**Background**

A regional education authority buys teaching robots by tender for its secondary schools. Pupils of 14 and over learn programming and mechanics on them, take them apart and enter them in school contests. It needs a small servo humanoid robot that stands on a desk and walks on two legs.

**Goals**

- Sixteen servo-driven axes, to match the course's 16-channel exercises.
- 22 cm tall to the top of the head.
- Walk forward unaided on a level classroom floor, with level soles.
- Hold an object of 20 g in either hand at arm's length.
- Take commands from a tablet by Bluetooth, and programs through a micro-USB cable.
- Walk for 10 minutes on one charge.
- Look like an armoured fighter.
- Leave two forward-facing places for later sensors: a board of 45 by 20 mm and a camera of 16 by 10 mm.

**Constraints**

- 200 robots a year, in the middle price range.
- At most 560 g, battery included.
- Stands in a locker bay 280 mm high and 125 mm deep.
- Runs on the 7.4 V packs with XT30 plugs (650 mAh, 30 by 50 by 13 mm) that the schools already charge outside their models. A pack is changed without tools.
- One switch cuts every drive, and a fall on the back must not work it.
- A jammed joint loses its power within 5 seconds.
- Used indoors and dry, at 10 to 30 °C. It will fall over from standing.
- Outer pieces that break can be changed singly, with hand tools.

The designer's answer:

## What sixteen servos have to carry

Sixteen axes at 560 g call for a micro servo with metal gears: 13 g, 0.22 N m at stall on 6 V. I allow a third of that, 0.073 N m, for lasting loads. My mass estimate is 213 g for the torso, 95 g an arm and 114 g a leg, about 630 g in all. The loads below use it.

| Axis | Worst case | Torque, N m |
|---|---|---|
| Shoulder pitch and roll | arm level with 20 g: 45 g at 85 mm, 25 g at 25 mm, 20 g at 110 mm | 0.07 |
| Elbow | 45 g at 50 mm, 20 g at 74 mm | 0.04 |
| Claw | eased to 0.3 A of 1 A; 2.1 N at 31 mm | 0.07 |
| Hip roll | on one foot: 403 g at 25 mm, other leg at about 57 mm | 0.16 to 0.17 |
| Thigh and shin | on one leg bent 39°: 6.2 N × 30 mm × sin 39° | 0.12 |
| Ankle roll | 6.2 N about 9 mm off the sole's middle | 0.06 |

The hip rules. It stays under stall but takes over twice its lasting rating, so a foot is off the floor for only half a second. Over a gait cycle that alone averages 0.165 × √(0.5 s / 2.6 s) = 0.07 N m, the whole lasting rating, so the hips' heat is to be tested; if it is too high, the pauses on both feet must grow. The weight moves over with both feet down.

## Four servos a leg and still a level sole

A usual leg has hip roll, three pitch joints and ankle roll. Two of those use ten servos and leave three an arm, so either the elbow or the grip goes. Dropping the ankle's pitch joint from such a leg saves a servo, but then every stride tips the sole.

I make thigh and shin parallelograms instead. Both pitch servos lie in the knee, 20 mm apart. Each swings a 30 mm driven link, and idle links 15 mm further back keep pelvis, knee and ankle parallel. The rear pivots are offset in height, 4 mm at the thigh and 9 mm at the shin. At the full 60° the links are then still 11 and 15 mm apart, where level pivots would leave 7.5 mm.

## One box for six roll joints

If a leg hung on the servo's output alone, 6.2 N at the toe, 35 mm ahead, would put 0.22 N m on a collar 4 mm high: 54 N at each end. So shoulder, hip and ankle each have a box that turns in a fork 38 mm wide, with the horn in front and an idle pivot behind. The same moment is then a pair of about 6 N.

At each idle pivot the nut clamps a brass bush, and the plate turns on the bush with 0.15 mm of play on each side. Roll pivots get 0.35 mm, since the horn opposite locates the fork. Shoulder pitch and claw carry less, and stay on the servo's own bush.

A horn drives its plate through a screw 6.5 mm from the axis. At stall that is 0.22 / 0.0065 = 34 N, or 8.5 MPa on a 2 mm hole in 2 mm sheet. The holes are reamed to 2.0, so the screws fit like dowels.

## Flat plates for the frame, prints for the armour

The skeleton has 97 plates of 34 outlines. Printing it would mean 19,400 frame pieces a year. Moulds don't pay for so many shapes at 200 robots. Aluminium 1 mm thick weighs 2.7 g per 10 cm² against 2.4 g for 2 mm acrylic; it is tougher, but no lighter. I choose laser-cut acrylic. It is brittle, and a plate that cracks in the fall test must become polycarbonate. Beside the pack a splinter could pierce a cell and start a fire, so battery tray, waist braces, torso sides, front and rear plate are of polycarbonate, which bends more and has to be milled. Armour needs hollows and slopes, so it is printed.

| Pieces | Material | Process | What it asks of the shape |
|---|---|---|---|
| 88 plates, 2 mm | acrylic | laser | slots 0.3 wider than the sheet, rounded corners |
| Battery tray, 2 waist braces, 2 torso sides, front and rear plate, 2 mm; 2 blades, 3 mm | polycarbonate | milling | the same slots; their corners, and those beside the tabs, are cleared for a 1 mm cutter |
| Chest, groin guard, head, collars, back cover, leg guards, soles, foot wedges | PLA | filament printing | one good face to lie on |
| Sensor pods, blade brackets | PLA | filament printing | layers laid along the load at the brackets |
| 28 bushes | brass | turning | flange and journal from one end |
| 28 spacers | acetal | turning | plain tubes |
| Controller, power board | FR4 | circuit board | |

Plates join by tabs with chamfered noses, drawn together by M2 screws. The box and forearm spacers are 0.2 mm shorter than the gap, so the ties grip the plates first. Screws on acrylic get 2 N cm, about 50 N. T-slots have corners rounded to 0.5 mm, against cracks.

## Hands, blades and sensor pods

A finger swings against a fixed jaw. The jaw's yoke is tabbed into both forearm sides, so a blow on the forearm blade reaches both. The blade is held by tabs and screws without glue, and a snapped one is changed alone. An acrylic blade that tapers to 3 mm could hurt a pupil with its point and splinters, so the blades are of polycarbonate too, with ends at least 10 mm wide and rounded to a radius of 5 mm.

The pods stand behind the shoulders, clear of the rising arms. Inside, the wide one is 46.7 by 20.8 mm. The long one is 19.6 mm wide and 11.8 mm high above its ribs.

## Supply, stop and jams

The pack feeds a 7.5 A fuse, then the main switch, then a 6 V converter of 10 A (16 A peak, which is sixteen stalled servos). Pack, switch and 6 V rail have different connector families, so no plug fits another's socket.

The switch sits in a well of the back cover. The rocker ends about 1.25 mm inside the plane across the cover's two ridges, so a flat floor can't reach it unless the cover gives.

A jammed servo draws 1 A, too little for any fuse that lets a limb walk. So each limb has a current monitor and an electronic switch that opens after 3 s above 0.8 A. Bought parts are servos, pack, strap, converter, switch, fuse and its holder, connectors, standoffs, cable ties and fasteners.

## Leads past moving links

The knee leads turn inboard through notches in the outer knee plate, ahead of the idle links, and are tied to the inner plate. The arm leads cross the shoulder box in slots. All but the shoulder pitch leads are tied to the rear body plate, and all plug into the controller under the back cover.

## Going together and coming apart

1. Screw the servos into their plates and push on their horns; build hips, ankles, forearms and upper arms aside.
2. Thread each leg onto its axles, then add guard and foot.
3. Join neck plate, torso sides, head and pods; add the rear plate with tray and converter.
4. Hang the legs, close the front, then fit power board and chest.
5. Fit the arms, tie the leads, add controller, back cover and battery.

The pack lies in a bay below the back cover. Its strap closes over the end, and draws it out when opened.

## Verdict against the brief

| Target | Verdict |
|---|---|
| Sixteen axes | met, four a limb |
| 22 cm to the head | met, 220 mm |
| Walks unaided, soles level | to be tested; there is no tilt sensor |
| 20 g at arm's length | to be tested; by estimate about 0.07 of 0.073 N m |
| Bluetooth, micro-USB | on the controller; to be tested |
| 10 minutes' walking | to be tested; 0.65 Ah / 2.7 A gives 14 minutes, but the robot sits down at 7 V, and must get 0.45 Ah before that |
| Armoured look | met |
| Two sensor places | met, 45 by 20 in 46.7 by 20.8 mm, and 16 by 10 in 19.6 by 11.8 mm |
| 200 a year | not shown; no moulds needed, but the machine hours for 19,400 plates and 3,600 prints have to be worked out |
| Middle price | not costed; to be worked out before release |
| 560 g | missed, about 630 g; the servos alone take 218 g. Some 70 g would have to come out of frame and armour, so I ask the buyer: may it weigh 660 g, which lets my estimate be about 5% too low? |
| Locker bay | met, 246 of 280 mm high over the pods and 110 of 125 mm deep |
| 7.4 V pack, changed without tools | met, 30 by 13 mm in a bay of 31 by 14.6 mm, behind a strap |
| One switch, safe in a fall | to be tested; 1.25 mm to spare on a flat floor, less the print's error and the cover's give. If that is used up, the well must be deeper |
| Jam cut off in 5 s | to be tested; set to 3 s, and its program is still to be written |
| Falls | to be tested; acrylic may crack |
| Dry, 10 to 30 °C | to be tested; PLA softens near 55 °C, so prints close to servos and converter may have to be PETG |
| Outer pieces changed singly | met; head, collars, groin guard, pods, soles and blade brackets need more taken apart first |

Weak spots that stay open: the robot can't hold a pose on one leg, and must not slide its loaded feet into a split, which would stall the hips; its program has to bar both. The servos have no brake, so it sags when switched off; I ask the buyer whether it may.

Release waits for a test in which a robot falls from standing forward, backward and to either side, and shows no harm to the pack and no sharp edges, for the costing, and for the buyer's answers on the weight and the sagging.

design.py (build123d, millimetres) builds the pieces and their assembly, and ends with product, the parts list, where each made piece names the folder of its shop programs. Its other words: bodies: what moves as one, the first standing still; joins: how the copies of a body hold; joints: a tree, each at 0 in the pose drawn; loops: pins that close a linkage; cables: drawn only; order: each copy with the way it comes from, and how far; show: about six seconds of the product at work; yearly: how many are made in a year; spec: the ratings, loads, sizes and flows of such a product; drives: what moves each axis; tools: tool points with their payload; balances: it walks, flies, swims or balances. Part 1 of 3:

FILE: design.py
"""Apollo: a 22 cm biped kit. Sixteen micro servos in a frame of laser-cut acrylic and milled polycarbonate, under printed armour."""

import math
from collections import defaultdict

from build123d import *


# The robot faces -y. In a limb's own frame u points outward, y back and w up.

# ---- Sheet and fasteners
SHEET = 2  # extruded acrylic to ISO 7823-2, or polycarbonate, within 0.2
BLADE_SHEET = 3
SLOT_PLAY = 0.3  # across a tab: 0.2 for the sheet and 0.1 for the cut
TAB_PLAY, TAB_NOSE = 0.1, 0.6  # along a tab, where both faces are cut ones, and the chamfer that leads it in
CORNER = 0.8  # radius on the plates' corners
RELIEF = 1.6  # across the round cut in a loaded inside corner
CUTTER, CUTTER_IN = 1, 0.3  # for the polycarbonate plates: its width, and how far from both edges of an inside corner it is plunged to clear it
M2_HOLE, M3_HOLE = 2.2, 3.2
DRIVE_HOLE = 2  # reamed: a horn's two screws fit the driven plate like dowels
PILOT = 1.6  # for 2 mm thread-forming screws
HEAD_ROOM = 4.6  # counterbore for an M2 pan head
# Screws that bear on acrylic are tightened to 2 N cm, which is 50 N. Plain nuts, standoffs and horn screws get a locking varnish that is safe on acrylic and polycarbonate.
NUT_FLATS, NUT_HIGH, SQUARE_NUT_HIGH = 4, 1.6, 1.2
WASHER = 0.3
NUT_SLOT, NUT_SLOT_R = (5, SQUARE_NUT_HIGH + SLOT_PLAY), CUTTER / 2  # the cross bar of a T-slot, with round corners that start no crack
NUT_SET_IN, T_SLOT_DEPTH = 2.8, 7.2  # from the plate's edge
TRIM_SLOT = 1.5  # the chevrons round the horn caps
WALL = 1.6  # of printed shells

# ---- Pivots: the nut clamps a brass bush, and the plate turns on it
PIVOT_HOLE = 3  # reamed
BUSH_D, BUSH_BORE, BUSH_FLANGE_D = 2.94, 2.1, 5
END_PLAY, ROLL_PLAY = 0.15, 0.35  # on each side of the plate; a roll pivot floats, since the horn opposite locates the fork
BUSH_L, ROLL_BUSH_L = SHEET + 2 * END_PLAY, SHEET + 2 * ROLL_PLAY
LINK_FLANGE = 0.5
SPACER_D = 4
NIP = 0.2  # a box's spacers are so much shorter than its cross plates are wide: the ties grip the plates first, and the spacers end the squeeze

# ---- Servo, 13 g, metal gears: ears' underside on z = 0, output along z, near end toward +x
SERVO_L, SERVO_W = 22.8, 12.2
SERVO_EARS, SERVO_EAR_T, SERVO_EAR_PITCH = 32.3, 2.5, 27.8
SERVO_UP, SERVO_DOWN = 6.8, 15.9
SERVO_NEAR = 6.1  # axis to the case's near end
SERVO_MID = SERVO_NEAR - SERVO_L / 2
SERVO_COLLAR_D, SERVO_COLLAR_H, SERVO_GEAR_D = 11.6, 4, 5.6
SPLINE_D, SPLINE_H, SPLINE_TEETH, SPLINE_THREAD = 4.8, 3, 21, 4
SPLINE_TOP = SERVO_UP + SERVO_COLLAR_H + SPLINE_H
SERVO_LEAD_Z, LEAD_D, LEAD_BEND = 4 - SERVO_DOWN, 1.1, 3.4
EAR_HOLES = [SERVO_MID + k * SERVO_EAR_PITCH / 2 for k in (1, -1)]
WINDOW = (SERVO_L + 0.5, SERVO_W + 0.5)  # the micro servo's standard cut-out
LEAD_NOTCH = (4.2, 5)  # at the near end of a knee servo's window: the lead turns inboard through it, ahead of the idle link
HORN_TOP, HORN_T, HORN_HUB_D, HORN_HUB_H, HORN_SCREW_AT = 15, 1.5, 7.2, 3.7, 6.5
CAP_R, CAP_TIP_R = 4.4, 2.7
SERVO_STALL, SERVO_SPEED, SERVO_AMPS, SERVO_VOLTS = 0.22, 750, 1, 6  # on the 6 V rail; at 4.8 V it gives 0.18 N m and 600 degrees a second on 0.8 A
# On one foot a hip holds 0.17 N m. That is under stall but over the lasting rating, so a step lasts half a second and the robot holds no pose on one leg.

# ---- Roll box, the same at shoulder, hip and ankle; a runs along the servo toward its near end
FORK = 19  # inner faces of the plates that a box turns between
BOX_IN = 9
BOX_OUT = BOX_IN + SHEET
BOX_SERVO_Y = HORN_TOP - FORK
BOX_FRONT_Y = BOX_SERVO_Y - SERVO_EAR_T - SHEET / 2
BOX_REAR_Y, BOX_BACK = 15.3, 18.3  # the pivot plate, and the side plates' rear edge
BOX_FRONT_TAB, BOX_REAR_TAB = (-7, 12), (-5, 10)  # middle and length
BOX_FRONT_ENDS, BOX_REAR_ENDS = (-22.5, 11.3), (-14, 4)
BOX_TIE = (0, 8.5)  # as near the servo plate as the ear's nut allows
HEAD_TRAP, BOLT_HEAD_HIGH = (2 * BOX_IN - 2 * SLOT_PLAY, 8), 1.4
ROLL_SEAT = BOX_REAR_Y + SHEET / 2
ROLL_FLANGE = FORK - ROLL_PLAY - ROLL_SEAT

# ---- Legs
HIP_X, ANKLE_Z = 25, 22.5
LEG_ROLL, LEG_BEND = 7.5, 20
LINK, LINK_R, LINK_BOSS_R = 30, 3.2, 4.8
LINK_U = BOX_OUT + LINK_FLANGE + END_PLAY + SHEET / 2
HIP_PIVOT, ANKLE_PIVOT = (3, -19), (3, -9.5)  # (y, a) of the driven links
KNEE_PITCH = 20  # between the knee's two servos
THIGH_IDLE, SHIN_IDLE = (15, -4), (15, 9)  # (y, w) from a driven link to its idle pair
HIP_AXLE = (HIP_PIVOT[0] + THIGH_IDLE[0], HIP_PIVOT[1] + THIGH_IDLE[1])
ANKLE_AXLE = (ANKLE_PIVOT[0] + SHIN_IDLE[0], ANKLE_PIVOT[1] - SHIN_IDLE[1])
KNEE_AXLES = [THIGH_IDLE, (SHIN_IDLE[0], SHIN_IDLE[1] - KNEE_PITCH)]
LINK_BACK, LINK_DROP = (LINK * f(math.radians(LEG_BEND)) for f in (math.sin, math.cos))
LEG = 2 * LINK_DROP + KNEE_PITCH - HIP_PIVOT[1] - ANKLE_PIVOT[1]
HIP_Z = ANKLE_Z + LEG * math.cos(math.radians(LEG_ROLL))
ANKLE_X = HIP_X + LEG * math.sin(math.radians(LEG_ROLL))
KNEE_SERVO_U = HORN_TOP - LINK_U + SHEET / 2
KNEE_PLATE_U = KNEE_SERVO_U - SERVO_EAR_T - SHEET / 2
KNEE_GAPS = (BOX_OUT + KNEE_PLATE_U - SHEET / 2, BOX_IN - KNEE_PLATE_U - SHEET / 2)
KNEE_FRONT = -22.4
KNEE_OUTLINE = [(6.5, -28.8), (-17, -28.8), (KNEE_FRONT, -23.5), (KNEE_FRONT, 5), (-18.5, 9), (8, 9)]
KNEE_BACK = [(20.5, 9), (29.8, -0.3), (18.4, -11.7), (18.4, -13.5), (11.7, -17), (11.7, -23)]  # with an ear for the leads' tie
OUTER_KNEE_BACK = [(18.4, -1.5), (18.4, -13.5), (13.2, -16.5), (13.2, -24)]
KNEE_TIE, KNEE_TIE_TILT = (22.5, 1.5), 45  # close behind the thigh's idle pivot, so that a crouch hardly changes the leads' way
HIP_SIDE = [(-10.7, 11.8), (7.5, 11.8), (BOX_BACK, 2.5), (BOX_BACK, -16.5), (21.4, -20), (21.4, -24), (19.5, -25.9), (15, -25.9), (6, -22), (-7, -22), (-10.7, -18)]
ANKLE_SIDE = [(-10.7, 11.8), (7.5, 11.8), (BOX_BACK, 2.5), (BOX_BACK, -13.5), (21.4, -16.5), (21.4, -20.5), (19.5, -22.4), (13, -22.4), (-3, -16), (-10.7, -16)]
HIP_HORN, ANKLE_HORN = -121, 140  # way of the horn's arm, in degrees up from outward
HIP_CHEVRONS = [[(5.6, 3.8), (6.4, -0.9), (4.6, -4.8)], [(1.6, -6.1), (0.8, -6.3)]]
ANKLE_CHEVRONS = [[(6, -0.5), (5.2, 3.2), (1.8, 5.6)], [(-1.5, 6.1), (-2.1, 5.9)]]

# ---- Leg guard, in the knee's frame
GUARD_SCREW = (-19.3, -KNEE_PITCH / 2)
GUARD_TOP, GUARD_STEP, GUARD_BOTTOM = 30, 25.6, -26
GUARD_CURVE = [(-23.2, GUARD_STEP), (-27, -6), (-26.8, -17)]
GUARD_PLAN = [(-2.4, GUARD_TOP), (15.8, GUARD_TOP), (16.8, 15), (18.2, 2.5), (20.2, -16), (20.8, GUARD_BOTTOM), (-4, GUARD_BOTTOM), (-3.6, 0)]
GUARD_FLANK_U = 19.8
GUARD_FLANK = [(-22.5, 3), (-22.5, GUARD_BOTTOM), (5.5, GUARD_BOTTOM), (17.5, -14.5), (28.5, -1.2), (28.5, 0.8), (27, 2), (2, 5), (-8, 3)]
GUARD_CREASE = [(-17, -11), (-3, -8), (2, -10.5), (23, -1)]  # a groove along the flank
GUARD_HORN_U, GUARD_HORN = (14.4, 15.8), [(-21.8, GUARD_TOP), (-20.6, 31.8), (-19.6, 31.8), (-19.8, GUARD_TOP)]
GUARD_CHEEK = [(15, 23), (16.8, 23), (20.2, 11), (GUARD_FLANK_U + WALL, 2.5), (GUARD_FLANK_U + WALL, GUARD_BOTTOM), (15, GUARD_BOTTOM)]
GUARD_POCKET_U, GUARD_POCKET = 12.8, [(-29, 2.6), (-20, 2.6), (-20, -4.6), (-21.2, -5.4), (-21.2, -8), (-27.2, -15), (-29, -15)]

# ---- Foot
FOOT_W, FOOT_L, SOLE_L, SOLE_T = 38.4, 70, 45, 5.5
ARCH_L, ARCH_H = 24, 2.5
WEDGE_H, WEDGE_TOP, WEDGE_TOE, WEDGE_CHAMFER = 17.7, 2.5, 1.4, 2.8
TONGUE_W, TONGUE_H = 15, 7
WEDGE_PANELS = [(27, TONGUE_H, 13.7, 1), (20, TONGUE_H, 15.2, 1.9)]  # width, lower and upper edge, relief
WEDGE_SCREW, WEDGE_WALL = (27, 3.6), 3
UPRIGHT_W, UPRIGHT_FOOT, SOLE_SEAT = 19, 4, 2  # heights above the floor of the upright's end and of its screw's seat
SOCKET_TOP, SOCKET_WALL, SOCKET_PLAY = 9, 2, 0.2  # the sole grips each upright 5 deep, so that its screw only holds it down

# ---- Arms
SHOULDER_X, SHOULDER_Z, ROLL_DROP = 48.5, 201, 4.5
ARM_POSE = {"right": (5.5, 14, 0, 23), "left": (-5, 10, 25, 0)}  # pitch, roll, elbow, claw
SHOULDER_SIDE = [(-16, 12), (-5, 17.5), (12.5, 17.5), (BOX_BACK, 11.7), (BOX_BACK, -18), (16.3, -20), (12.5, -20), (9, -16.5), (-8.7, -16.5), (-10.7, -14.5), (-10.7, -2), (-16, 5)]
SHOULDER_POSTS = [(-12.7, 9.3), (4, 14), (14.6, -16.6)]  # the last clears the upper arm's side, so that a driver reaches it
SHOULDER_LEAD_SLOT = (10.7, 9.3, 9, 5)  # y, w, width, height: the arm's leads cross the box in it, and their plugs pass
SHOULDER_HORN = 72
SHOULDER_CHEVRONS = [[(-2.6, 5.6), (-6, 3.6), (-7, -0.6)], [(5.6, 3.2), (6.6, -0.4)]]
UPPER_ARM = 32
ARM_IN = 10.25
ARM_OUT = ARM_IN + SHEET
ARM_TOP_R, ARM_END = 9.7, -39.5
ARM_EDGE = FORK + 2 * SHEET + 0.2
ARM_SIDE = [(-ARM_EDGE, -11.5), (-16.7, -11.5), (-16.7, -22.7), (FORK + SHEET, -22.7), (FORK + SHEET, -30), (ARM_EDGE, -31.5), (ARM_EDGE, -40.5), (-ARM_EDGE, -40.5)]  # stepped behind to pass under the pods
ARM_TABS = [(-35.3, 5.6), (-17.2, 6)]  # the fork's rear plate has the lower pair only
ARM_TIES = [(-17.5, -27), (17.5, -27)]
ARM_SLIT, ARM_NOTCH = (-31.5, 8.5), [(5.4, ARM_END), (3.6, ARM_END + 2)]
ELBOW_Y = SERVO_MID
ELBOW_SERVO_U = ARM_IN - SERVO_EAR_T
ELBOW_PLATE_U = ELBOW_SERVO_U + HORN_TOP + SHEET / 2
ELBOW_IDLE_U = -(ARM_OUT + LINK_FLANGE + END_PLAY + SHEET / 2)
ELBOW_SPACER, ELBOW_DISC_R, ELBOW_HORN = 12, 9.5, -55
ELBOW_CHEVRON = [(3.6, 5.2), (-1.6, 6.1), (-5.6, 2.9)]
ELBOW_POSTS = [(15, -12.3), (17.5, -18.5), (25.5, -18.5)]
ELBOW_IDLE_SCREWS = [(18, -13), (28, -13)]
FOREARM_U = (ELBOW_IDLE_U + SHEET, ELBOW_PLATE_U - SHEET - ELBOW_SPACER)  # inner and outer plate
FOREARM_Y = (13, 30)  # the two window plates
FOREARM_TOP, FOREARM_END, FOREARM_TAB = -21.2, -51.5, (-38, 14)
FOREARM_SIDE = [(12, -9.3), (33.2, -9.3), (33.2, FOREARM_END), (7.8, FOREARM_END), (7.8, -24), (12, -18)]
FOREARM_TIES = [(21.5, -24), (20, -33.5)]
FOREARM_SPARE_HOLE = (5.5, -24)
LEAD_GUIDE = (1.5, 0)  # inner edge and top of the tongue that keeps the claw's lead off the elbow's posts
CLAW_W = -43.1
CLAW_SERVO_Y = FOREARM_Y[1] + SHEET / 2 + SERVO_EAR_T
FINGER_Y = CLAW_SERVO_Y - HORN_TOP - SHEET / 2
FINGER = [(-2, 4), (-9.6, -13.9), (-6.7, -26.9), (5, -35), (6.4, -31.6), (-0.8, -26.3), (-2.5, -18.8), (1.3, -13.1), (4.4, -1)]  # shut
FINGER_HORN, FINGER_GATE = -100, (4, -40.5)
BRACKET_Y = (FOREARM_Y[0] - SHEET, CLAW_SERVO_Y - SERVO_UP - SHEET / 2)  # the blade bracket's cheek, and the jaw bracket, which lies on the claw servo's lid
BLADE_U = 21.5
BRACKET_FOOT = [(-0.5, -76), (16.2, -76), (16.2, -78), (BLADE_U, -78), (BLADE_U, -63), (16.2, -63), (16.2, FOREARM_END)]
BRACKET_EAR = [(FOREARM_U[1] - SHEET / 2 - SLOT_PLAY, w) for w in (FOREARM_END, -46)] + [(3, -46), (-0.5, -54)]
BRACKET_LUG = [(13.6, FOREARM_END), (13.6, -45), (11.8, -39)]  # lies on the outside of the forearm
BRACKET_TONGUE_END, TONGUE_SCREW = -63.5, (21.2, -60)  # the forearm's outer plate reaches down between cheek and jaw
JAW_TEETH = [[(-0.5, -74), (-0.5, -78.6), (3, -78.6), (7, -74)], [(13, -74), (13, -79.5), (17.5, -79.5), (17.5, -74)]]
JAW_TOP, JAW_TAB, JAW_HEEL = -37.5, (-43.5, 9), [(-3.5, -56.5), (-0.5, -59.5)]  # its yoke crosses the forearm and is tabbed into both sides
JAW_SCREWS = [(13.2, -55.5), (13.2, -70.5)]
BLADE_TAB, BLADE_SCREWS = (-70.5, 9), [(18.4, -66.5), (18.4, -74.5)]
BLADE = [(12, -27.5), (24, -27.5), (28, -36), (29.5, -63), (29.5, -78), (28, -92), (18, -124), (8, -124), (5, -94), (7, -87), (6, -53), (10, -49)]
BLADE_R = 5  # on all its corners

# ---- Torso
BODY_Y = FORK + SHEET / 2
PITCH_SERVO_X = SHOULDER_X - BOX_OUT - HORN_TOP
SIDE_X = PITCH_SERVO_X + SERVO_EAR_T + SHEET / 2
LUG, BACK_LUG = (33, 178.2), (31.5, 189)  # of the chest, and of the back cover
PELVIS_END = 118.7
BODY_HALF = [(19.8, 118), (25.7, 116.5), (33.4, 120.5), (38.2, 127.8), (39.4, 140.2), (34.7, 144.3), (24.6, 145.1), (24.6, 153.9), (31.8, 159.4), (31.8, 170.2)]
COLLAR_Z, CHIN_Z = 202, 200.8
FRONT_TONGUE = [(3, 110.8), (7.5, 113), (7.5, 117.5), (8.8, PELVIS_END), (11, 121.3), (15, 122.6)]
REAR_FOOT = [(17, PELVIS_END)]
FRONT_TOP = [(35, 173.3), (36.3, 178.2), (34.5, 182.5), (31.6, 185), (31.6, 196.3), (30.4, 198.5), (30.4, 212.3), (27.3, 212.3), (27.3, COLLAR_Z), (9.4, COLLAR_Z), (9.4, CHIN_Z - 0.3)]
REAR_TOP = [(29.4, 173), (29.4, 183), (33, 185), (35, 187), (35, 191), (33, 193), (29.4, 195), (29.4, 206), (26.5, 209)]  # waisted for a nut driver to reach the chest's nuts
WAIST_WINDOW = [(8.2, 142.6), (19.2, 153.6), (19.2, 155.4), (8.2, 155.4)]
BRACE_AT, BRACE_W, BRACE_TAB, BRACE_TILT = (14.7, 144.6), 10, 7, 45
BRACE_REAR_TAB = (-2, 5)  # middle and length; it keeps 4 from the battery's bay
SIDE_OUTLINE = [(-FORK, 157), (FORK, 157), (FORK, 214), (-8, 214), (-10, COLLAR_Z), (-FORK, COLLAR_Z)]
SIDE_TABS, SIDE_SCREWS = [(175, 10), (196, 6)], (163, 187)
SIDE_WINDOW, NECK_WINDOW = (0, 168.5, 18, 15), (0, 193, 42, 6)  # they only save weight
NECK_Y, NECK_TAB = -9.2, (194.5, 11)
NECK_HALF = [(SIDE_X - SHEET / 2, 187), (SIDE_X - SHEET / 2, 211), (11.3, 211), (11.3, 219.4), (8.6, 219.4), (8.6, 217.5), (9.3, 217.5), (9.3, 207.2)]
HEAD_SCREWS, COLLAR_SCREW = [(-3.5, 204), (3.5, 204)], (17.5, 207)
KEEL_TOP, KEEL_TAB, KEEL_SCREWS, KEEL_WINDOW = 139.6, (129.2, 5), (123.4, 135), (18, 11)
GROIN_BOLT, GROIN_SCREW = 114.4, 143
POD_SCREWS = [(13, 204), (13, 211)]

FACE = -(FORK + SHEET)
CHEST_NOSE_Y, BACK_Y = -45, 65
BEVEL, BLEND, FINE_BLEND, SEAM = 0.6, 0.5, 0.3, 0.5
CHEST_SEAM, GROIN_SEAM = (-36, 175.4), (-28.6, 135)  # y, z
CHEST_BLOCKS = [
    (10.8, 27.7, [(FACE, COLLAR_Z - 0.2), (-26, COLLAR_Z - 0.2), (-32, 194.3), (-33, 186), (-33, 172.8), (-29.5, 161.7), (FACE, 160)]),
    (10.8, 26.2, [(-31, 186), (-33.2, 186), (-36, 184.2), (-36, 173), (-33, 162.5), (-31, 162.5)]),
    (12.1, 23.6, [(FACE, 162), (-33, 162), (-35, 160.3), (-35, 157.3), (-30, 155), (FACE, 154)]),
    (0, 11.4, [(FACE, 196.8), (-26, 196.8), (-31, 193), (-33, 184), (-33, 172.8), (-31, 172), (-31, 163.3), (FACE, 163.3)]),
    (0, 10.2, [(-30, 168), (-36, 168), (-36, 163.3), (-30, 163.3)])]
CHEST_PAD = (18.1, 170.1, 11, 17, -40)  # x, z, width, height and face of the two raised blocks
CHEST_NOSE = [(-29, 194.4), (-33, 193.2), (-38, 189), (CHEST_NOSE_Y, 180), (-43.5, 168.6), (-40, 167), (-29, 167)]
CHEST_NOSE_PLAN = [(8.7, 166), (7.8, 180), (9.4, 195)]
CHEST_ROOMS = [
    (12.4, 26.1, [(FACE, 200.2), (-25.2, 200.2), (-30.4, 193.6), (-31.4, 186), (-31.4, 173), (-28.3, 163.2), (FACE, 163.2)]),
    (0, 10.8, [(FACE, 195.2), (-25.5, 195.2), (-29.4, 192), (-29.4, 165), (FACE, 165)]),
    (0, 6.2, [(-29, 191.8), (-32.3, 191.6), (-36.8, 187.8), (-43.2, 179.6), (-42, 169.8), (-29, 169.8)])]
LUG_OUTLINE, LUG_T, LUG_BOSS, LUG_SEAT = [(27, 184.8), (31.4, 184.8), (34, 181.8), (34.3, 174.5), (31.4, 171.4), (27, 171.4)], 5, (7.4, 6), 2.5
GROIN_BLOCKS = [
    (0, 8.5, [(FACE, 154.6), (-26, 154.6), (-28.5, 146.8), (-28, 146.4), (-28.6, 135), (-25.5, 115), (-27, 111.8), (-27, 111.2), (FACE, 111.2)]),
    (0, 6.35, [(FACE, 163), (-29.5, 163), (-31, 151), (-30, 150), (FACE, 150)])]
GROIN_BOSS_R, GROIN_BOSS_Y, GROIN_NUT_Y, M3_NUT_FLATS = 4.6, -28, -24.1, 5.5
HEAD_REAR = NECK_Y - SHEET / 2
HEAD_TOP = 220
HEAD_BLOCKS = [
    (0, 8.2, [(HEAD_REAR, CHIN_Z), (-20, CHIN_Z), (-20, 204.3), (-26, 204.3), (-27.6, 207), (-26.8, 207.8), (-27.8, 211.5), (-25.5, 217.5), (-4, 217.5), (-3, 215), (-3, 207.6), (HEAD_REAR, 207.6)]),
    (0, 6.5, [(-19, CHIN_Z), (-27, CHIN_Z), (-28.2, 205.8), (-19, 205.8)]),
    (0, 6.6, [(-24.5, 217), (-24.5, 217.6), (-19, HEAD_TOP), (-6, HEAD_TOP), (-4.5, 217)])]
VISOR = (10.4, 2.8, 214, -29.2)  # width, height, z and face
COLLAR_X = (9.7, 25.7)
COLLAR = [(HEAD_REAR, COLLAR_Z), (-22.5, COLLAR_Z), (-24.5, 211.6), (-23.7, 212.4), (HEAD_REAR, 212.4)]
BACK_BLEND = 1.2
BACK_HALF_W = 28
BACK = [(-FACE, 167), (52, 167), (52.5, 172), (61, 183), (59, 190), (BACK_Y, 202), (53, 208.6), (-FACE, 208.6)]
BACK_ROOM = [(-FACE, 166), (50.4, 166), (50.9, 172.6), (59.2, 183.3), (57.3, 190.2), (62.9, 201.3), (52.6, 207), (-FACE, 207)]
BACK_LEAD_NOTCH = (27, 194.5, 201)  # to y, from and to z
BACK_LUG_D, BACK_LUG_H, USB_OPENING = 7.8, 6.5, (8, 11.6)  # the opening takes a micro-USB plug's grip
SWITCH_Y, SWITCH_Z, SWITCH_CUT = 54.6, 188, (19.4, 13)  # the 21 x 15 rocker's standard cut-out, in a well that keeps the rocker off the floor in a fall
SWITCH_WELL = 1.4  # room round the cut-out

# ---- Pods: x, z and y from and to
POD_WALL = 1.4
POD_FRONT = 18  # they stand behind the shoulders, clear of the rising arms
WIDE_POD_X, WIDE_POD_Z = (-63.8, -14.3), (222.2, 245.8)
WIDE_POD_SIDE = [(32, WIDE_POD_Z[0]), (POD_FRONT, WIDE_POD_Z[0]), (POD_FRONT, 224.6), (22, 234), (21, 241), (21, WIDE_POD_Z[1]), (32, WIDE_POD_Z[1])]
WIDE_POD_HOLES, WIDE_POD_HOLE_D, WIDE_POD_SLOT = (43.6, 18), 2.4, (11.6, 4)
LONG_POD_X, LONG_POD_Z, LONG_POD_Y = (27, 49.4), (224.6, 240.6), (POD_FRONT, 41)  # it ends short of the forearm swung right back
LONG_POD_WINDOW, LONG_POD_VENTS = (38.2, 230.4, 9.4, 4.2), [(30.2, 3.6), (45.6, 4.8)]
POD_RIB, POD_NOTCH = 1.4, (3, 4)  # ribs in the floor's corners; depth and height of the notches in the sides
STALK_Y, STALK_T, STALK_FOOT, STALK_HEEL, STALK_REACH, GUSSET = (9, 18), 3, 200.5, (23, 209.5), 32, 6

# ---- Electrics
# A board's own x runs toward the robot's right, and its y upward.
BOARD, BOARD_T, BOARD_Z, BOARD_STAND, BOARD_CORNER = (50, 36), 1.6, 186.5, 5, 2
BOARD_Y = FORK + SHEET + BOARD_STAND + BOARD_T  # the face that carries the parts
BOARD_HOLES = [(x, y) for x in (-22, 22) for y in (-15, 15)]
PIN_PITCH, PIN, PIN_HOLE = 2.54, 0.64, 1  # standard three-pin servo header
HEADER_PITCH, HEADER_ROW = 3.7, 13
HEADERS = [((k - 3.5) * HEADER_PITCH, row) for row in (HEADER_ROW, -HEADER_ROW) for k in range(8)]
PLUG_H, PLUG_GRIP = 14, 0.02  # the sprung contacts are so much tighter than their pins
# Pack, switch and 6 V rail each have a connector family of their own, so that no plug fits another's socket or lead.
XT30, XT30_PITCH, XT30_HOLE, XT30_CUP = (5.2, 10.2, 9), 5, 1.8, 3  # standard XT30 housing, for the pack
VH_X, VH_LONG, VH_BASE, VH_MATED = (-2, 4.8), 7.86, 3.2, 16.5  # standard two-pole JST VH housing, for the switch; x counts from its pins
VH_PITCH, VH_PIN, VH_PIN_ENDS, VH_HOLE, VH_WALL = 3.96, 1.14, (-3.7, 10.9), 1.7, (1.7, 5.46, 9.4)
MICRO_X, MICRO_LONG, MICRO_HIGH, MICRO_MATED = (-3.97, 3.4), 10.15, 9.9, 17.6  # standard four-pole Micro-Fit 3.0 housing, for the 6 V rail
MICRO_PITCH, MICRO_HOLE, MICRO_PEG, MICRO_SILO, MICRO_PLUG, RAIL_AT = 3, 1.02, (2.44, 4.5), (2.5, 7), 6.8, (14.3, 0)
LATCH_T, LATCH_W = 1, 3.4  # of both plugs' thumb latches, which are drawn without their barbs
PH, PH_PITCH, PH_HOLE, PH_MATED, SENSE_AT = (4.5, 5.9, 6), 2, 0.75, 8, (-22.3, -9)  # standard two-pole JST PH housing
USB_AT, USB_HIGH = (22.3, -7.8), 2.5  # standard micro-USB socket
POWER_BOARD, POWER_Z, POWER_HOLES = (38, 24), 133.5, [(-10.5, -8), (10.5, -8), (0, 8.5)]
INLET_AT, SWITCH_SOCKET_AT, FUSE_AT = (14, 4), (-14, 4), (0, 2)
FEED_AT, FEED_PITCH, FEED_HOLE, SENSE_PAD, SENSE_HOLE = (0, -8), 4.8, 1.6, (-15.5, -8.5), 0.6  # where the converter's wires and the sense wire are soldered in
FUSE_HOLDER, HOLDER_PINS, HOLDER_HOLE = (16, 6.7, 7.4), (9.92, 3.4), 1.78  # Keystone 3568
FUSE, FUSE_BLADE, FUSE_PITCH = (10.9, 3.6, 8.8), (2.8, 0.8, 7.5), 8.1  # standard mini blade fuse
FUSE_SEAT = 1  # from the holder's back to the blades' tips
BATTERY, BATTERY_Y, BATTERY_R = (30, 50, 13), -15, 1.5
BATTERY_END = BATTERY_Y + BATTERY[1]
BALANCE_PLUG, PACK_LEAD_X = (9.8, 4.1, 7.8), 10  # standard three-pole JST XH housing
TRAY_Z, TRAY_TAB, TRAY_TONGUE, TRAY_WINDOW = 149, 12, 16, (7, 1, 9, 26)
BATTERY_Z = TRAY_Z + SHEET / 2
BAY = (BATTERY[0] + 1, BATTERY[2] + 1.6)  # the opening for the pack and its strap, with room for the pack to swell
STRAP_W, STRAP_T = 8, 0.8
CONVERTER, CONVERTER_Z = (35, 10, 18), 181
POWER_NOTCH = (5, 168.4)  # width and top. It rises from each upper corner of the bay, so that wires are laid in with their plugs on and the plate is whole beside the frame's screws
PITCH_LEAD_SLOT, HIP_LEAD_SLOT = (0, 205.3, 28, 3.2), (25, 135, 9, 3.8)
POWER_D, SENSE_D = 1.8, 1  # 0.5 and 0.1 mm2 in silicone
TIE_W, TIE_T, TIE_HEAD = 2.5, 1, (5, 3.6, 4.7)  # standard 2.5 mm cable tie
LEAD_PITCH, LEAD_W = 1.25, 3.4  # of flat leads in a bundle
LEG_TIE, LEG_LEAD_Z = (27, 140.5), 165.2
ARM_TIE, ARM_LEAD_Z = (20, 194.8), 197.2  # the tie stands clear of the parts on the controller's underside

LOW = (Align.CENTER, Align.CENTER, Align.MIN)


# ---- Sketch features

def polar(r, degrees):
    return r * math.cos(math.radians(degrees)), r * math.sin(math.radians(degrees))


def both_sides(half):
    return half + [(-x, z) for x, z in reversed(half)]


def outline(points, radius=CORNER, mode=Mode.ADD):
    """A polygon with rounded corners."""
    with BuildSketch(mode=Mode.PRIVATE) as shape:
        Polygon(*points, align=None)
        fillet(shape.vertices(), radius)
    add(shape.sketch, mode=mode)


def lobes(*circles):
    """The taut outline round circles (x, y, r), given anticlockwise."""
    spans = list(zip(circles, circles[1:] + circles[:1]))
    normals = [math.degrees(math.atan2(b[1] - a[1], b[0] - a[0]) - math.acos((a[2] - b[2]) / math.dist(a[:2], b[:2]))) for a, b in spans]
    on = lambda c, angle: Vector(c[:2]) + Vector(polar(c[2], angle))
    edges = []
    for (a, b), before, after in zip(spans, normals[-1:] + normals[:-1], normals):
        edges += [Edge.make_three_point_arc(on(a, before), on(a, before + (after - before) % 360 / 2), on(a, after)), Edge.make_line(on(a, after), on(b, after))]
    add(Face(Wire(edges)))


def holes(points, d=M2_HOLE):
    with Locations(*points):
        Circle(d / 2, mode=Mode.SUBTRACT)


def patch(x, y, wide, high, mode=Mode.ADD, angle=0):
    with Locations((x, y)):
        Rectangle(wide, high, rotation=angle, mode=mode)


def tabs(x, y, wide, high):
    """A bar whose ends stand out of the plate as tabs, with noses that lead them into their slots."""
    with BuildSketch(mode=Mode.PRIVATE) as bar:
        Rectangle(wide, high)
        chamfer(bar.vertices(), TAB_NOSE)
    with Locations((x, y)):
        add(bar.sketch)


def tab_slot(x, y, length, angle=90):
    patch(x, y, length + TAB_PLAY, SHEET + SLOT_PLAY, Mode.SUBTRACT, angle)


def clear_corners(corners):
    """Plunges the cutter into inside corners, so that tabs and their shoulders seat. Each is x, y and the two signs of the way into the open."""
    holes([(x + i * CUTTER_IN, y + k * CUTTER_IN) for x, y, i, k in corners], CUTTER)


def milled_slot(x, y, length, angle=90):
    """A tab's slot in a polycarbonate plate."""
    tab_slot(x, y, length, angle)
    half_long, half_wide = (length + TAB_PLAY) / 2, (SHEET + SLOT_PLAY) / 2
    with Locations(Location((x, y), angle)):
        clear_corners([(i * half_long, k * half_wide, -i, -k) for i in (-1, 1) for k in (-1, 1)])


def lead_slot(x, y, wide, high, radius=1.2):
    with Locations((x, y)):
        RectangleRounded(wide, high, radius, mode=Mode.SUBTRACT)


def tie_slots(x, y, leads, angle):
    """For a cable tie round so many leads, which run at that angle between the two slots."""
    with Locations(Location((x, y), angle)):
        for k in (-1, 1):
            lead_slot(0, k * (leads * LEAD_PITCH / 2 + TIE_T), TIE_W + 1, 2 * TIE_T, 0.5)


def t_slot(x, y, inward):
    """Takes a screw edgewise into the plate, and traps its nut."""
    with Locations(Location((x, y), inward)):
        SlotOverall(2 * T_SLOT_DEPTH, M2_HOLE, mode=Mode.SUBTRACT)
        lead_slot(NUT_SET_IN + NUT_SLOT[1] / 2, 0, NUT_SLOT[1], NUT_SLOT[0], NUT_SLOT_R)


def servo_window(x, y, near):
    """Window and ear holes for a servo whose axis is at x, y and whose near end points that way."""
    with Locations(Location((x, y), near)):
        with Locations((SERVO_MID, 0)):
            RectangleRounded(*WINDOW, CORNER, mode=Mode.SUBTRACT)
        holes([(a, 0) for a in EAR_HOLES])


def horn_holes(x, y, arm, d=DRIVE_HOLE):
    with Locations((x, y)):
        holes([(0, 0), polar(HORN_SCREW_AT, arm)], d)


def chevron(points):
    for a, b in zip(points, points[1:]):
        with Locations(Location(((a[0] + b[0]) / 2, (a[1] + b[1]) / 2), math.degrees(math.atan2(b[1] - a[1], b[0] - a[0])))):
            SlotCenterToCenter(math.dist(a, b), TRIM_SLOT, mode=Mode.SUBTRACT)


def prism(x0, x1, profile, mode=Mode.ADD):
    """A side profile (y, z), drawn out from x0 to x1."""
    with BuildSketch(Plane.YZ.offset(x0), mode=Mode.PRIVATE) as side:
        Polygon(*profile, align=None)
    extrude(side.sketch, amount=x1 - x0, dir=(1, 0, 0), mode=mode)


def prisms(blocks, mode=Mode.ADD, seat=None, blend=BLEND):
    """Such profiles on both sides of the middle. Where seat gives the y of the face that they stand on, their flanks' other edges are blended."""
    for x0, x1, profile in blocks:
        for span in [(x0, x1), (-x1, -x0)] if x0 else [(-x1, x1)]:
            with BuildPart(mode=Mode.PRIVATE) as one:
                prism(*span, profile)
                if seat is not None:
                    fillet([edge for edge in one.edges().filter_by(Plane.YZ) if abs(edge.center().Y - seat) > 0.01], blend)
            add(one.part, mode=mode)


def slab(y0, y1, plan, mode=Mode.ADD):
    """A front outline (x, z), drawn out from y0 to y1."""
    with BuildSketch(Plane.XZ.offset(-y0), mode=Mode.PRIVATE) as front:
        Polygon(*plan, align=None)
    extrude(front.sketch, amount=y1 - y0, dir=(0, 1, 0), mode=mode)


def block(xs, ys, zs, mode=Mode.ADD):
    with Locations([tuple(sum(span) / 2 for span in (xs, ys, zs))]):
        Box(*(abs(b - a) for a, b in (xs, ys, zs)), mode=mode)


def seam(x0, x1, y, z):
    """A level groove in a front face at y."""
    block((x0, x1), (y - SEAM, y + SEAM), (z - SEAM / 2, z + SEAM / 2), Mode.SUBTRACT)


def bore(at, way, d, depth, mode=Mode.SUBTRACT):
    with Locations(Plane(at, z_dir=way)):
        Cylinder(d / 2, depth, align=LOW, mode=mode)


# ---- Laser-cut plates: roll boxes

def make_servo_plate():
    far, near = BOX_FRONT_ENDS
    with BuildPart() as plate:
        with BuildSketch():
            half = [(near, BOX_IN - 2), (near - 2, BOX_IN), (far + 4.2, BOX_IN), (far, BOX_IN - 4.4)]
            outline(half + [(a, -u) for a, u in reversed(half)])
            tabs(BOX_FRONT_TAB[0], 0, BOX_FRONT_TAB[1], 2 * BOX_OUT)
            servo_window(0, 0, 0)
        extrude(amount=SHEET)
    return plate.part


def make_pivot_plate():
    far, near = BOX_REAR_ENDS
    with BuildPart() as plate:
        with BuildSketch():
            outline([(far, -BOX_IN), (near, -BOX_IN), (near, BOX_IN), (far, BOX_IN)])
            tabs(BOX_REAR_TAB[0], 0, BOX_REAR_TAB[1], 2 * BOX_OUT)
            holes([(0, 0)])
            lead_slot(far + 5, 0, 4, 9)
        extrude(amount=SHEET)
    return plate.part


def make_head_trap():
    """Lies on the pivot plate between the box's sides, and holds the pivot bolt's hexagon head while the lock nut is run on or off."""
    with BuildPart() as trap:
        with BuildSketch():
            RectangleRounded(*HEAD_TRAP, CORNER)
            RegularPolygon((NUT_FLATS + TAB_PLAY) / 2, 6, major_radius=False, mode=Mode.SUBTRACT)
        extrude(amount=SHEET)
    return trap.part


def box_side(shape, ties, leads=False, horn=False):
    with BuildPart() as plate:
        with BuildSketch():
            outline(shape)
            tab_slot(BOX_FRONT_Y, *BOX_FRONT_TAB)
            tab_slot(BOX_REAR_Y, *BOX_REAR_TAB)
            holes(ties)
            if leads:
                lead_slot(*SHOULDER_LEAD_SLOT)
            if horn:
                horn_holes(0, ROLL_DROP, 90)
        extrude(amount=SHEET)
    return plate.part


def make_hip_side():
    return box_side(HIP_SIDE, [BOX_TIE, HIP_PIVOT, HIP_AXLE])


def make_ankle_side():
    return box_side(ANKLE_SIDE, [BOX_TIE, ANKLE_PIVOT, ANKLE_AXLE])


def make_shoulder_inner_side():
    return box_side(SHOULDER_SIDE, SHOULDER_POSTS, leads=True, horn=True)


def make_shoulder_outer_side():
    return box_side(SHOULDER_SIDE, SHOULDER_POSTS, leads=True)


def make_horn_cap():
    with BuildPart() as cap:
        with BuildSketch():
            lobes((0, 0, CAP_R), (HORN_SCREW_AT, 0, CAP_TIP_R))
            horn_holes(0, 0, 0, M2_HOLE)
        extrude(amount=SHEET)
    return cap.part


# ---- Laser-cut plates: legs

def make_knee_plate():
    with BuildPart() as plate:
        with BuildSketch():
            outline(KNEE_OUTLINE + KNEE_BACK)
            for w in (0, -KNEE_PITCH):
                servo_window(0, w, 0)
            tie_slots(*KNEE_TIE, 3, KNEE_TIE_TILT)
            holes(KNEE_AXLES + [GUARD_SCREW])
        extrude(amount=SHEET)
    return plate.part


def make_outer_knee_plate():
    """Slides over the servos' floors; a notch in each window passes the lead, and keeps it out of the idle link's sweep."""
    with BuildPart() as plate:
        with BuildSketch():
            outline(KNEE_OUTLINE + OUTER_KNEE_BACK)
            for w in (0, -KNEE_PITCH):
                lead_slot(SERVO_MID, w, *WINDOW, CORNER)
                lead_slot(SERVO_MID + WINDOW[0] / 2, w, 2 * LEAD_NOTCH[0], LEAD_NOTCH[1])
            holes(KNEE_AXLES)
        extrude(amount=SHEET)
    return plate.part


def make_driven_link():
    """Its horn's arm points along the link at the thigh and away from it at the shin."""
    with BuildPart() as link:
        with BuildSketch():
            lobes((0, 0, LINK_BOSS_R), (LINK, 0, LINK_R))
            lobes((0, 0, LINK_BOSS_R), (-HORN_SCREW_AT, 0, CAP_TIP_R))
            holes([(-HORN_SCREW_AT, 0), (0, 0), (HORN_SCREW_AT, 0)], DRIVE_HOLE)
            holes([(LINK, 0)], PIVOT_HOLE)
        extrude(amount=SHEET)
    return link.part


def make_idle_link():
    with BuildPart() as link:
        with BuildSketch():
            lobes((0, 0, LINK_R), (LINK, 0, LINK_R))
            holes([(0, 0), (LINK, 0)], PIVOT_HOLE)
        extrude(amount=SHEET)
    return link.part


def upright(driven):
    foot = UPRIGHT_FOOT - ANKLE_Z
    with BuildPart() as plate:
        with BuildSketch() as shape:
            patch(0, foot / 2, UPRIGHT_W, -foot)
            chamfer(shape.vertices().group_by(Axis.Y)[0], TAB_NOSE)
            Circle(UPRIGHT_W / 2)
            t_slot(0, foot, 90)
            if driven:
                horn_holes(0, 0, ANKLE_HORN)
                for points in ANKLE_CHEVRONS:
                    chevron(points)
            else:
                holes([(0, 0)], PIVOT_HOLE)
        extrude(amount=SHEET)
    return plate.part


def make_front_upright():
    return upright(True)


def make_rear_upright():
    return upright(False)


# ---- Milled and laser-cut plates: arms

def upper_arm_fork(driven):
    with BuildPart() as plate:
        with BuildSketch():
            Circle(ARM_TOP_R)
            Polygon(*both_sides([(ARM_IN, ARM_END), (ARM_IN, -11), (ARM_TOP_R, 0)]), align=None)
            for w, length in ARM_TABS if driven else ARM_TABS[:1]:
                tabs(0, w, 2 * ARM_OUT, length)
            if driven:
                horn_holes(0, 0, SHOULDER_HORN)
                for points in SHOULDER_CHEVRONS:
                    chevron(points)
                chevron([(k * (ARM_SLIT[1] - TRIM_SLOT) / 2, ARM_SLIT[0]) for k in (-1, 1)])
                Polygon(*both_sides(ARM_NOTCH), align=None, mode=Mode.SUBTRACT)
            else:
                holes([(0, 0)], PIVOT_HOLE)
        extrude(amount=SHEET)
    return plate.part


def make_upper_arm_front():
    return upper_arm_fork(True)


def make_upper_arm_rear():
    return upper_arm_fork(False)


def upper_arm_side(outer):
    with BuildPart() as plate:
        with BuildSketch():
            outline(ARM_SIDE)
            for tab in ARM_TABS:
                tab_slot(-BODY_Y, *tab)
            tab_slot(BODY_Y, *ARM_TABS[0])
            holes(ARM_TIES)
            if outer:
                servo_window(ELBOW_Y, -UPPER_ARM, 180)
            else:
                holes([(ELBOW_Y, -UPPER_ARM)])
        extrude(amount=SHEET)
    return plate.part


def make_upper_arm_outer():
    return upper_arm_side(True)


def make_upper_arm_inner():
    return upper_arm_side(False)


def make_elbow_plate():
    with BuildPart() as plate:
        with BuildSketch():
            lobes((0, 0, ELBOW_DISC_R), *[(*post, LINK_R) for post in ELBOW_POSTS[1:]])
            horn_holes(0, 0, ELBOW_HORN)
            chevron(ELBOW_CHEVRON)
            holes(ELBOW_POSTS)
        extrude(amount=SHEET)
    return plate.part


def make_elbow_idle_plate():
    with BuildPart() as plate:
        with BuildSketch():
            lobes((0, 0, LINK_BOSS_R), *[(*screw, 3.5) for screw in ELBOW_IDLE_SCREWS])
            holes([(0, 0)], PIVOT_HOLE)
            holes(ELBOW_IDLE_SCREWS)
        extrude(amount=SHEET)
    return plate.part


def forearm_side(outer):
    with BuildPart() as plate:
        with BuildSketch():
            outline(FOREARM_SIDE)
            for y in FOREARM_Y:
                tab_slot(y, *FOREARM_TAB)
            tab_slot(BRACKET_Y[1], *JAW_TAB)
            holes(FOREARM_TIES + (ELBOW_POSTS if outer else ELBOW_IDLE_SCREWS))
            if outer:  # a tongue that keys the blade bracket
                front, back = BRACKET_Y[0] + (SHEET + SLOT_PLAY) / 2, BRACKET_Y[1] - (SHEET + SLOT_PLAY) / 2
                outline([(front, FOREARM_END + SHEET), (front, BRACKET_TONGUE_END), (back, BRACKET_TONGUE_END), (back, FOREARM_END + SHEET)])
                holes([TONGUE_SCREW])
            else:  # a gate for the open finger
                lead_slot(FINGER_Y, FOREARM_END, FINGER_GATE[0], 2 * (FINGER_GATE[1] - FOREARM_END))
        extrude(amount=SHEET)
    return plate.part


def make_forearm_outer():
    return forearm_side(True)


def make_forearm_inner():
    return forearm_side(False)


def forearm_window(guide):
    inner, outer = FOREARM_U[0] + SHEET / 2, FOREARM_U[1] - SHEET / 2
    with BuildPart() as plate:
        with BuildSketch():
            top = [(LEAD_GUIDE[0], FOREARM_TOP), LEAD_GUIDE, (outer, LEAD_GUIDE[1])] if guide else [(outer, FOREARM_TOP)]
            outline([(inner, FOREARM_TOP), *top, (outer, FOREARM_END), (2.5, -56.5), (-3.5, -56.5), (inner, FOREARM_END)])
            tabs(sum(FOREARM_U) / 2, FOREARM_TAB[0], outer - inner + 2 * SHEET, FOREARM_TAB[1])
            servo_window(0, CLAW_W, -90)
            holes([FOREARM_SPARE_HOLE])
        extrude(amount=SHEET)
    return plate.part


def make_forearm_front():
    return forearm_window(False)


def make_forearm_rear():
    return forearm_window(True)


def make_finger():
    with BuildPart() as finger:
        with BuildSketch():
            outline(FINGER, 0.6)
            Circle(LINK_BOSS_R)
            horn_holes(0, 0, FINGER_HORN)
        extrude(amount=SHEET)
    return finger.part


def make_jaw_bracket():
    """The claw's fixed jaw. Its yoke straddles the servo's collar, and hands a blow on the blade to both sides of the forearm."""
    inner, outer = FOREARM_U[0] + SHEET / 2, FOREARM_U[1] - SHEET / 2
    gap = SERVO_COLLAR_D + 2 * SLOT_PLAY
    with BuildPart() as bracket:
        with BuildSketch():
            outline([*BRACKET_FOOT, (outer, FOREARM_END), (outer, JAW_TOP), (inner, JAW_TOP), (inner, FOREARM_END), *JAW_HEEL], 0.5)
            for tooth in JAW_TEETH:
                outline(tooth, 0.5)
            tabs(sum(FOREARM_U) / 2, JAW_TAB[0], outer - inner + 2 * SHEET, JAW_TAB[1])
            tabs(BLADE_U, BLADE_TAB[0], 2 * BLADE_SHEET, BLADE_TAB[1])
            with Locations((0, JAW_TOP)):
                SlotCenterToCenter(2 * (JAW_TOP - CLAW_W), gap, rotation=90, mode=Mode.SUBTRACT)
            holes([(FOREARM_U[1] - SHEET / 2 + RELIEF / 4, FOREARM_END)], RELIEF)  # so that the outer plate's end seats
            holes(JAW_SCREWS)
        extrude(amount=SHEET)
    return bracket.part


def make_blade():
    """Milled, with ends too broad and round to stab."""
    with BuildPart() as blade:
        with BuildSketch():
            outline(BLADE, BLADE_R)
            for y in BRACKET_Y:
                milled_slot(y, *BLADE_TAB)
            holes(BLADE_SCREWS)
        extrude(amount=BLADE_SHEET)
    return blade.part


# ---- Milled and laser-cut plates: torso

def body_plate(front):
    brace_at, brace_tab = (0, BRACE_TAB) if front else BRACE_REAR_TAB
    brace_x, brace_z = (a + b for a, b in zip(BRACE_AT, polar(brace_at, BRACE_TILT)))
    lug_x, lug_z = LUG if front else BACK_LUG
    with BuildPart() as plate:
        with BuildSketch():
            outline(both_sides(FRONT_TONGUE + BODY_HALF + FRONT_TOP if front else REAR_FOOT + BODY_HALF + REAR_TOP), 0.6)
            milled_slot(0, *KEEL_TAB)
            holes([(0, z) for z in KEEL_SCREWS])
            for s in (-1, 1):
                for tab in SIDE_TABS:
                    milled_slot(s * SIDE_X, *tab)
                milled_slot(s * brace_x, brace_z, brace_tab, s * BRACE_TILT)
                holes([(s * SIDE_X, z) for z in SIDE_SCREWS] + [(s * lug_x, lug_z)])
                if front:
                    horn_holes(s * HIP_X, HIP_Z, 90 + s * (HIP_HORN - 90))
                    for points in HIP_CHEVRONS:
                        chevron([(s * (HIP_X + u), HIP_Z + w) for u, w in points])
                    outline([(s * x, z) for x, z in WAIST_WINDOW], 0.6, Mode.SUBTRACT)
                else:
                    holes([(s * HIP_X, HIP_Z)], PIVOT_HOLE)
                    lead_slot(s * HIP_LEAD_SLOT[0], *HIP_LEAD_SLOT[1:])
                    lead_slot(s * (BAY[0] - POWER_NOTCH[0]) / 2, POWER_NOTCH[1] - BAY[1] / 2, POWER_NOTCH[0], BAY[1])
                    tie_slots(s * LEG_TIE[0], LEG_TIE[1], 4, 90)
                    tie_slots(s * ARM_TIE[0], ARM_TIE[1], 3, 0)
            if front:
                milled_slot(0, TRAY_Z, TRAY_TAB, 0)
                holes([(0, GROIN_SCREW)])
                holes([(0, GROIN_BOLT)], M3_HOLE)
            else:
                lead_slot(0, BATTERY_Z + (BAY[1] - SLOT_PLAY) / 2, *BAY, BATTERY_R)
                milled_slot(0, TRAY_Z, TRAY_TONGUE, 0)
                lead_slot(0, TRAY_Z - SHEET / 2, STRAP_W + 1, 2 * (STRAP_T + SLOT_PLAY), 0.5)
                lead_slot(*PITCH_LEAD_SLOT)
                holes([(x, BOARD_Z + z) for x, z in BOARD_HOLES] + [(x, POWER_Z + z) for x, z in POWER_HOLES])
        extrude(amount=SHEET)
    return plate.part


def make_front_plate():
    return body_plate(True)


def make_rear_plate():
    return body_plate(False)


def make_torso_side():
    with BuildPart() as plate:
        with BuildSketch():
            outline(SIDE_OUTLINE)
            for z, length in SIDE_TABS:
                tabs(0, z, 2 * (FORK + SHEET), length)
                clear_corners([(i * FORK, z + k * length / 2, i, k) for i in (-1, 1) for k in (-1, 1)])
            for z in SIDE_SCREWS:
                t_slot(-FORK, z, 0)
                t_slot(FORK, z, 180)
            servo_window(0, SHOULDER_Z, 90)
            milled_slot(NECK_Y, *NECK_TAB)
            lead_slot(*SIDE_WINDOW, 3)
            holes(POD_SCREWS)
        extrude(amount=SHEET)
    return plate.part


def make_neck_plate():
    with BuildPart() as plate:
        with BuildSketch():
            Polygon(*both_sides(NECK_HALF), align=None)
            tabs(0, NECK_TAB[0], 2 * SIDE_X + SHEET, NECK_TAB[1])
            lead_slot(*NECK_WINDOW, 2)
            holes(HEAD_SCREWS + both_sides([COLLAR_SCREW]))
        extrude(amount=SHEET)
    return plate.part

def make_keel():
    """Makes one box of the two pelvis plates, so that a pull on the pack's plug or the fuse doesn't bend the rear one alone."""
    with BuildPart() as keel:
        with BuildSketch():
            outline(both_sides([(FORK, PELVIS_END), (FORK, KEEL_TOP)]))
            tabs(0, KEEL_TAB[0], 2 * (FORK + SHEET), KEEL_TAB[1])
            for z in KEEL_SCREWS:
                t_slot(-FORK, z, 0)
                t_slot(FORK, z, 180)
            lead_slot(0, KEEL_TAB[0], *KEEL_WINDOW, 3)
        extrude(amount=SHEET)
    return keel.part


def make_waist_brace():
    with BuildPart() as brace:
        with BuildSketch():
            Rectangle(BRACE_W, 2 * FORK)
            tabs(0, -FORK, BRACE_TAB, 2 * SHEET)
            tabs(BRACE_REAR_TAB[0], FORK, BRACE_REAR_TAB[1], 2 * SHEET)
            for k in (-1, 1):
                clear_corners([(k * BRACE_TAB / 2, -FORK, k, -1), (BRACE_REAR_TAB[0] + k * BRACE_REAR_TAB[1] / 2, FORK, k, 1)])
        extrude(amount=SHEET)
    return brace.part


def make_battery_tray():
    """The strap runs lengthwise round it and the pack: up through the slot in front, and round the tongue's end behind."""
    x, *window = TRAY_WINDOW
    with BuildPart() as tray:
        with BuildSketch():
            RectangleRounded(BATTERY[0], 2 * FORK, CORNER)
            tabs(0, -FORK, TRAY_TAB, 2 * SHEET)
            tabs(0, FORK, TRAY_TONGUE, 2 * (BATTERY_END - FORK))
            for k in (-1, 1):
                clear_corners([(k * TRAY_TAB / 2, -FORK, k, -1), (k * TRAY_TONGUE / 2, FORK, k, 1)])
            lead_slot(0, BATTERY_Y - SHEET / 2, STRAP_W + 1, SHEET, 0.5)
            for s in (-1, 1):
                lead_slot(s * x, *window, 2)
        extrude(amount=SHEET)
    return tray.part


# ---- Turned pieces

def bush(flange, journal):
    with BuildPart() as piece:
        with BuildSketch(Plane.XZ):
            r, end = BUSH_D / 2, flange + journal
            Polygon((BUSH_BORE / 2, 0), (BUSH_FLANGE_D / 2, 0), (BUSH_FLANGE_D / 2, flange), (r, flange), (r, end - 0.15), (r - 0.1, end), (BUSH_BORE / 2, end), align=None)
        revolve(axis=Axis.Z)
    return piece.part


def make_link_bush():
    return bush(LINK_FLANGE, BUSH_L)


def make_roll_bush():
    return bush(ROLL_FLANGE, ROLL_BUSH_L)


def spacer(length, d=SPACER_D):
    with BuildPart() as piece:
        Cylinder(d / 2, length, align=LOW)
        Hole(M2_HOLE / 2)
    return piece.part


def make_box_spacer():
    return spacer(2 * BOX_IN - NIP)


def make_inner_knee_spacer():
    return spacer(KNEE_GAPS[0])


def make_outer_knee_spacer():
    return spacer(KNEE_GAPS[1])


def make_elbow_spacer():
    return spacer(ELBOW_SPACER)


def make_forearm_spacer():
    return spacer(FOREARM_U[1] - FOREARM_U[0] - SHEET - NIP)


# ---- Printed armour

def head_rooms(way):
    """Room for the frame's screw heads in the rim of the cover on the front (-1) or rear (1) plate."""
    face, half = way * (FORK + SHEET), HEAD_ROOM / 2
    for x in (-SIDE_X, SIDE_X):
        for z in SIDE_SCREWS:
            block((x - half, x + half), (face, face + way * SHEET), (z - half, z + half), Mode.SUBTRACT)


def make_chest():
    x, z, wide, high, face = CHEST_PAD
    with BuildPart() as chest:
        prisms([(0, 10, CHEST_NOSE)])
        slab(CHEST_NOSE_Y - 1, FACE, both_sides(CHEST_NOSE_PLAN), Mode.INTERSECT)
        rim = chest.edges().filter_by(Axis.X, reverse=True).filter_by(Axis.Y, reverse=True).filter_by_position(Axis.Y, CHEST_NOSE_Y, CHEST_NOSE[2][0] + 3)
        chamfer(rim, BEVEL)
        prisms(CHEST_BLOCKS, seat=FACE)
        for s in (-1, 1):
            seam(s * x, s * CHEST_BLOCKS[0][1], *CHEST_SEAM)
        with BuildSketch(Plane.XZ.offset(30)):
            with Locations((-x, z), (x, z)):
                RectangleRounded(wide, high, 1)
        extrude(amount=-face - 30)
        chamfer([e for e in chest.edges() if abs(e.center().Y - face) < 0.01 and abs(e.center().X) > 11], BEVEL)
        prisms(CHEST_ROOMS, Mode.SUBTRACT)
        for s in (-1, 1):  # the two screw lugs
            slab(FACE - LUG_T, FACE, [(s * x, z) for x, z in LUG_OUTLINE])
            bore((s * LUG[0], FACE, LUG[1]), (0, -1, 0), *LUG_BOSS, mode=Mode.ADD)
            bore((s * LUG[0], FACE, LUG[1]), (0, -1, 0), M2_HOLE + 0.2, LUG_T)
            bore((s * LUG[0], FACE - LUG_SEAT, LUG[1]), (0, -1, 0), HEAD_ROOM + 0.4, LUG_BOSS[1])
        head_rooms(-1)
        for s in (-1, 1):  # the lower two head rooms open downward through the rim, flush with the lower blocks' flanks
            block((s * CHEST_BLOCKS[2][1], s * (SIDE_X + HEAD_ROOM / 2)), (FACE - SHEET, FACE), (SIDE_SCREWS[0] - HEAD_ROOM, SIDE_SCREWS[0] + HEAD_ROOM / 2), Mode.SUBTRACT)
    return chest.part


def make_groin_guard():
    with BuildPart() as guard:
        prisms(GROIN_BLOCKS, seat=FACE, blend=FINE_BLEND)
        seam(-GROIN_BLOCKS[0][1], GROIN_BLOCKS[0][1], *GROIN_SEAM)
        with BuildSketch(Plane.XZ.offset(-FACE)):
            with Locations((0, GROIN_BOLT)):
                RegularPolygon(GROIN_BOSS_R, 6, rotation=30)
        extrude(amount=FACE - GROIN_BOSS_Y)
        with BuildSketch(Plane.XZ.offset(-GROIN_NUT_Y)):  # traps an M3 nut
            with Locations((0, GROIN_BOLT)):
                RegularPolygon((M3_NUT_FLATS + 0.4) / 2, 6, major_radius=False, rotation=30)
        extrude(amount=6, mode=Mode.SUBTRACT)
        bore((0, FACE, GROIN_BOLT), (0, -1, 0), M3_HOLE, 6)
        bore((0, FACE, GROIN_SCREW), (0, -1, 0), PILOT, 6)
        for z in KEEL_SCREWS:  # room for the heads of the keel's screws
            bore((0, FACE, z), (0, -1, 0), HEAD_ROOM, SHEET)
    return guard.part


def make_head():
    wide, high, z, face = VISOR
    with BuildPart() as head:
        prisms(HEAD_BLOCKS, seat=HEAD_REAR, blend=FINE_BLEND)
        with BuildSketch(Plane.XZ.offset(24)):
            with Locations((0, z)):
                RectangleRounded(wide, high, 0.8)
        extrude(amount=-face - 24)
        chamfer(head.faces().sort_by(Axis.Y)[0].edges(), 0.5)
        for x, z in HEAD_SCREWS:
            bore((x, HEAD_REAR, z), (0, -1, 0), PILOT, 7)
    return head.part


def make_collar():
    half = (COLLAR_X[1] - COLLAR_X[0]) / 2
    with BuildPart() as collar:
        prism(-half, half, COLLAR)
        fillet(collar.edges().filter_by(Plane.YZ).filter_by_position(Axis.Y, FACE - 4, FACE), BLEND)
        bore((0, HEAD_REAR, COLLAR_SCREW[1]), (0, -1, 0), PILOT, 7)
    return collar.part
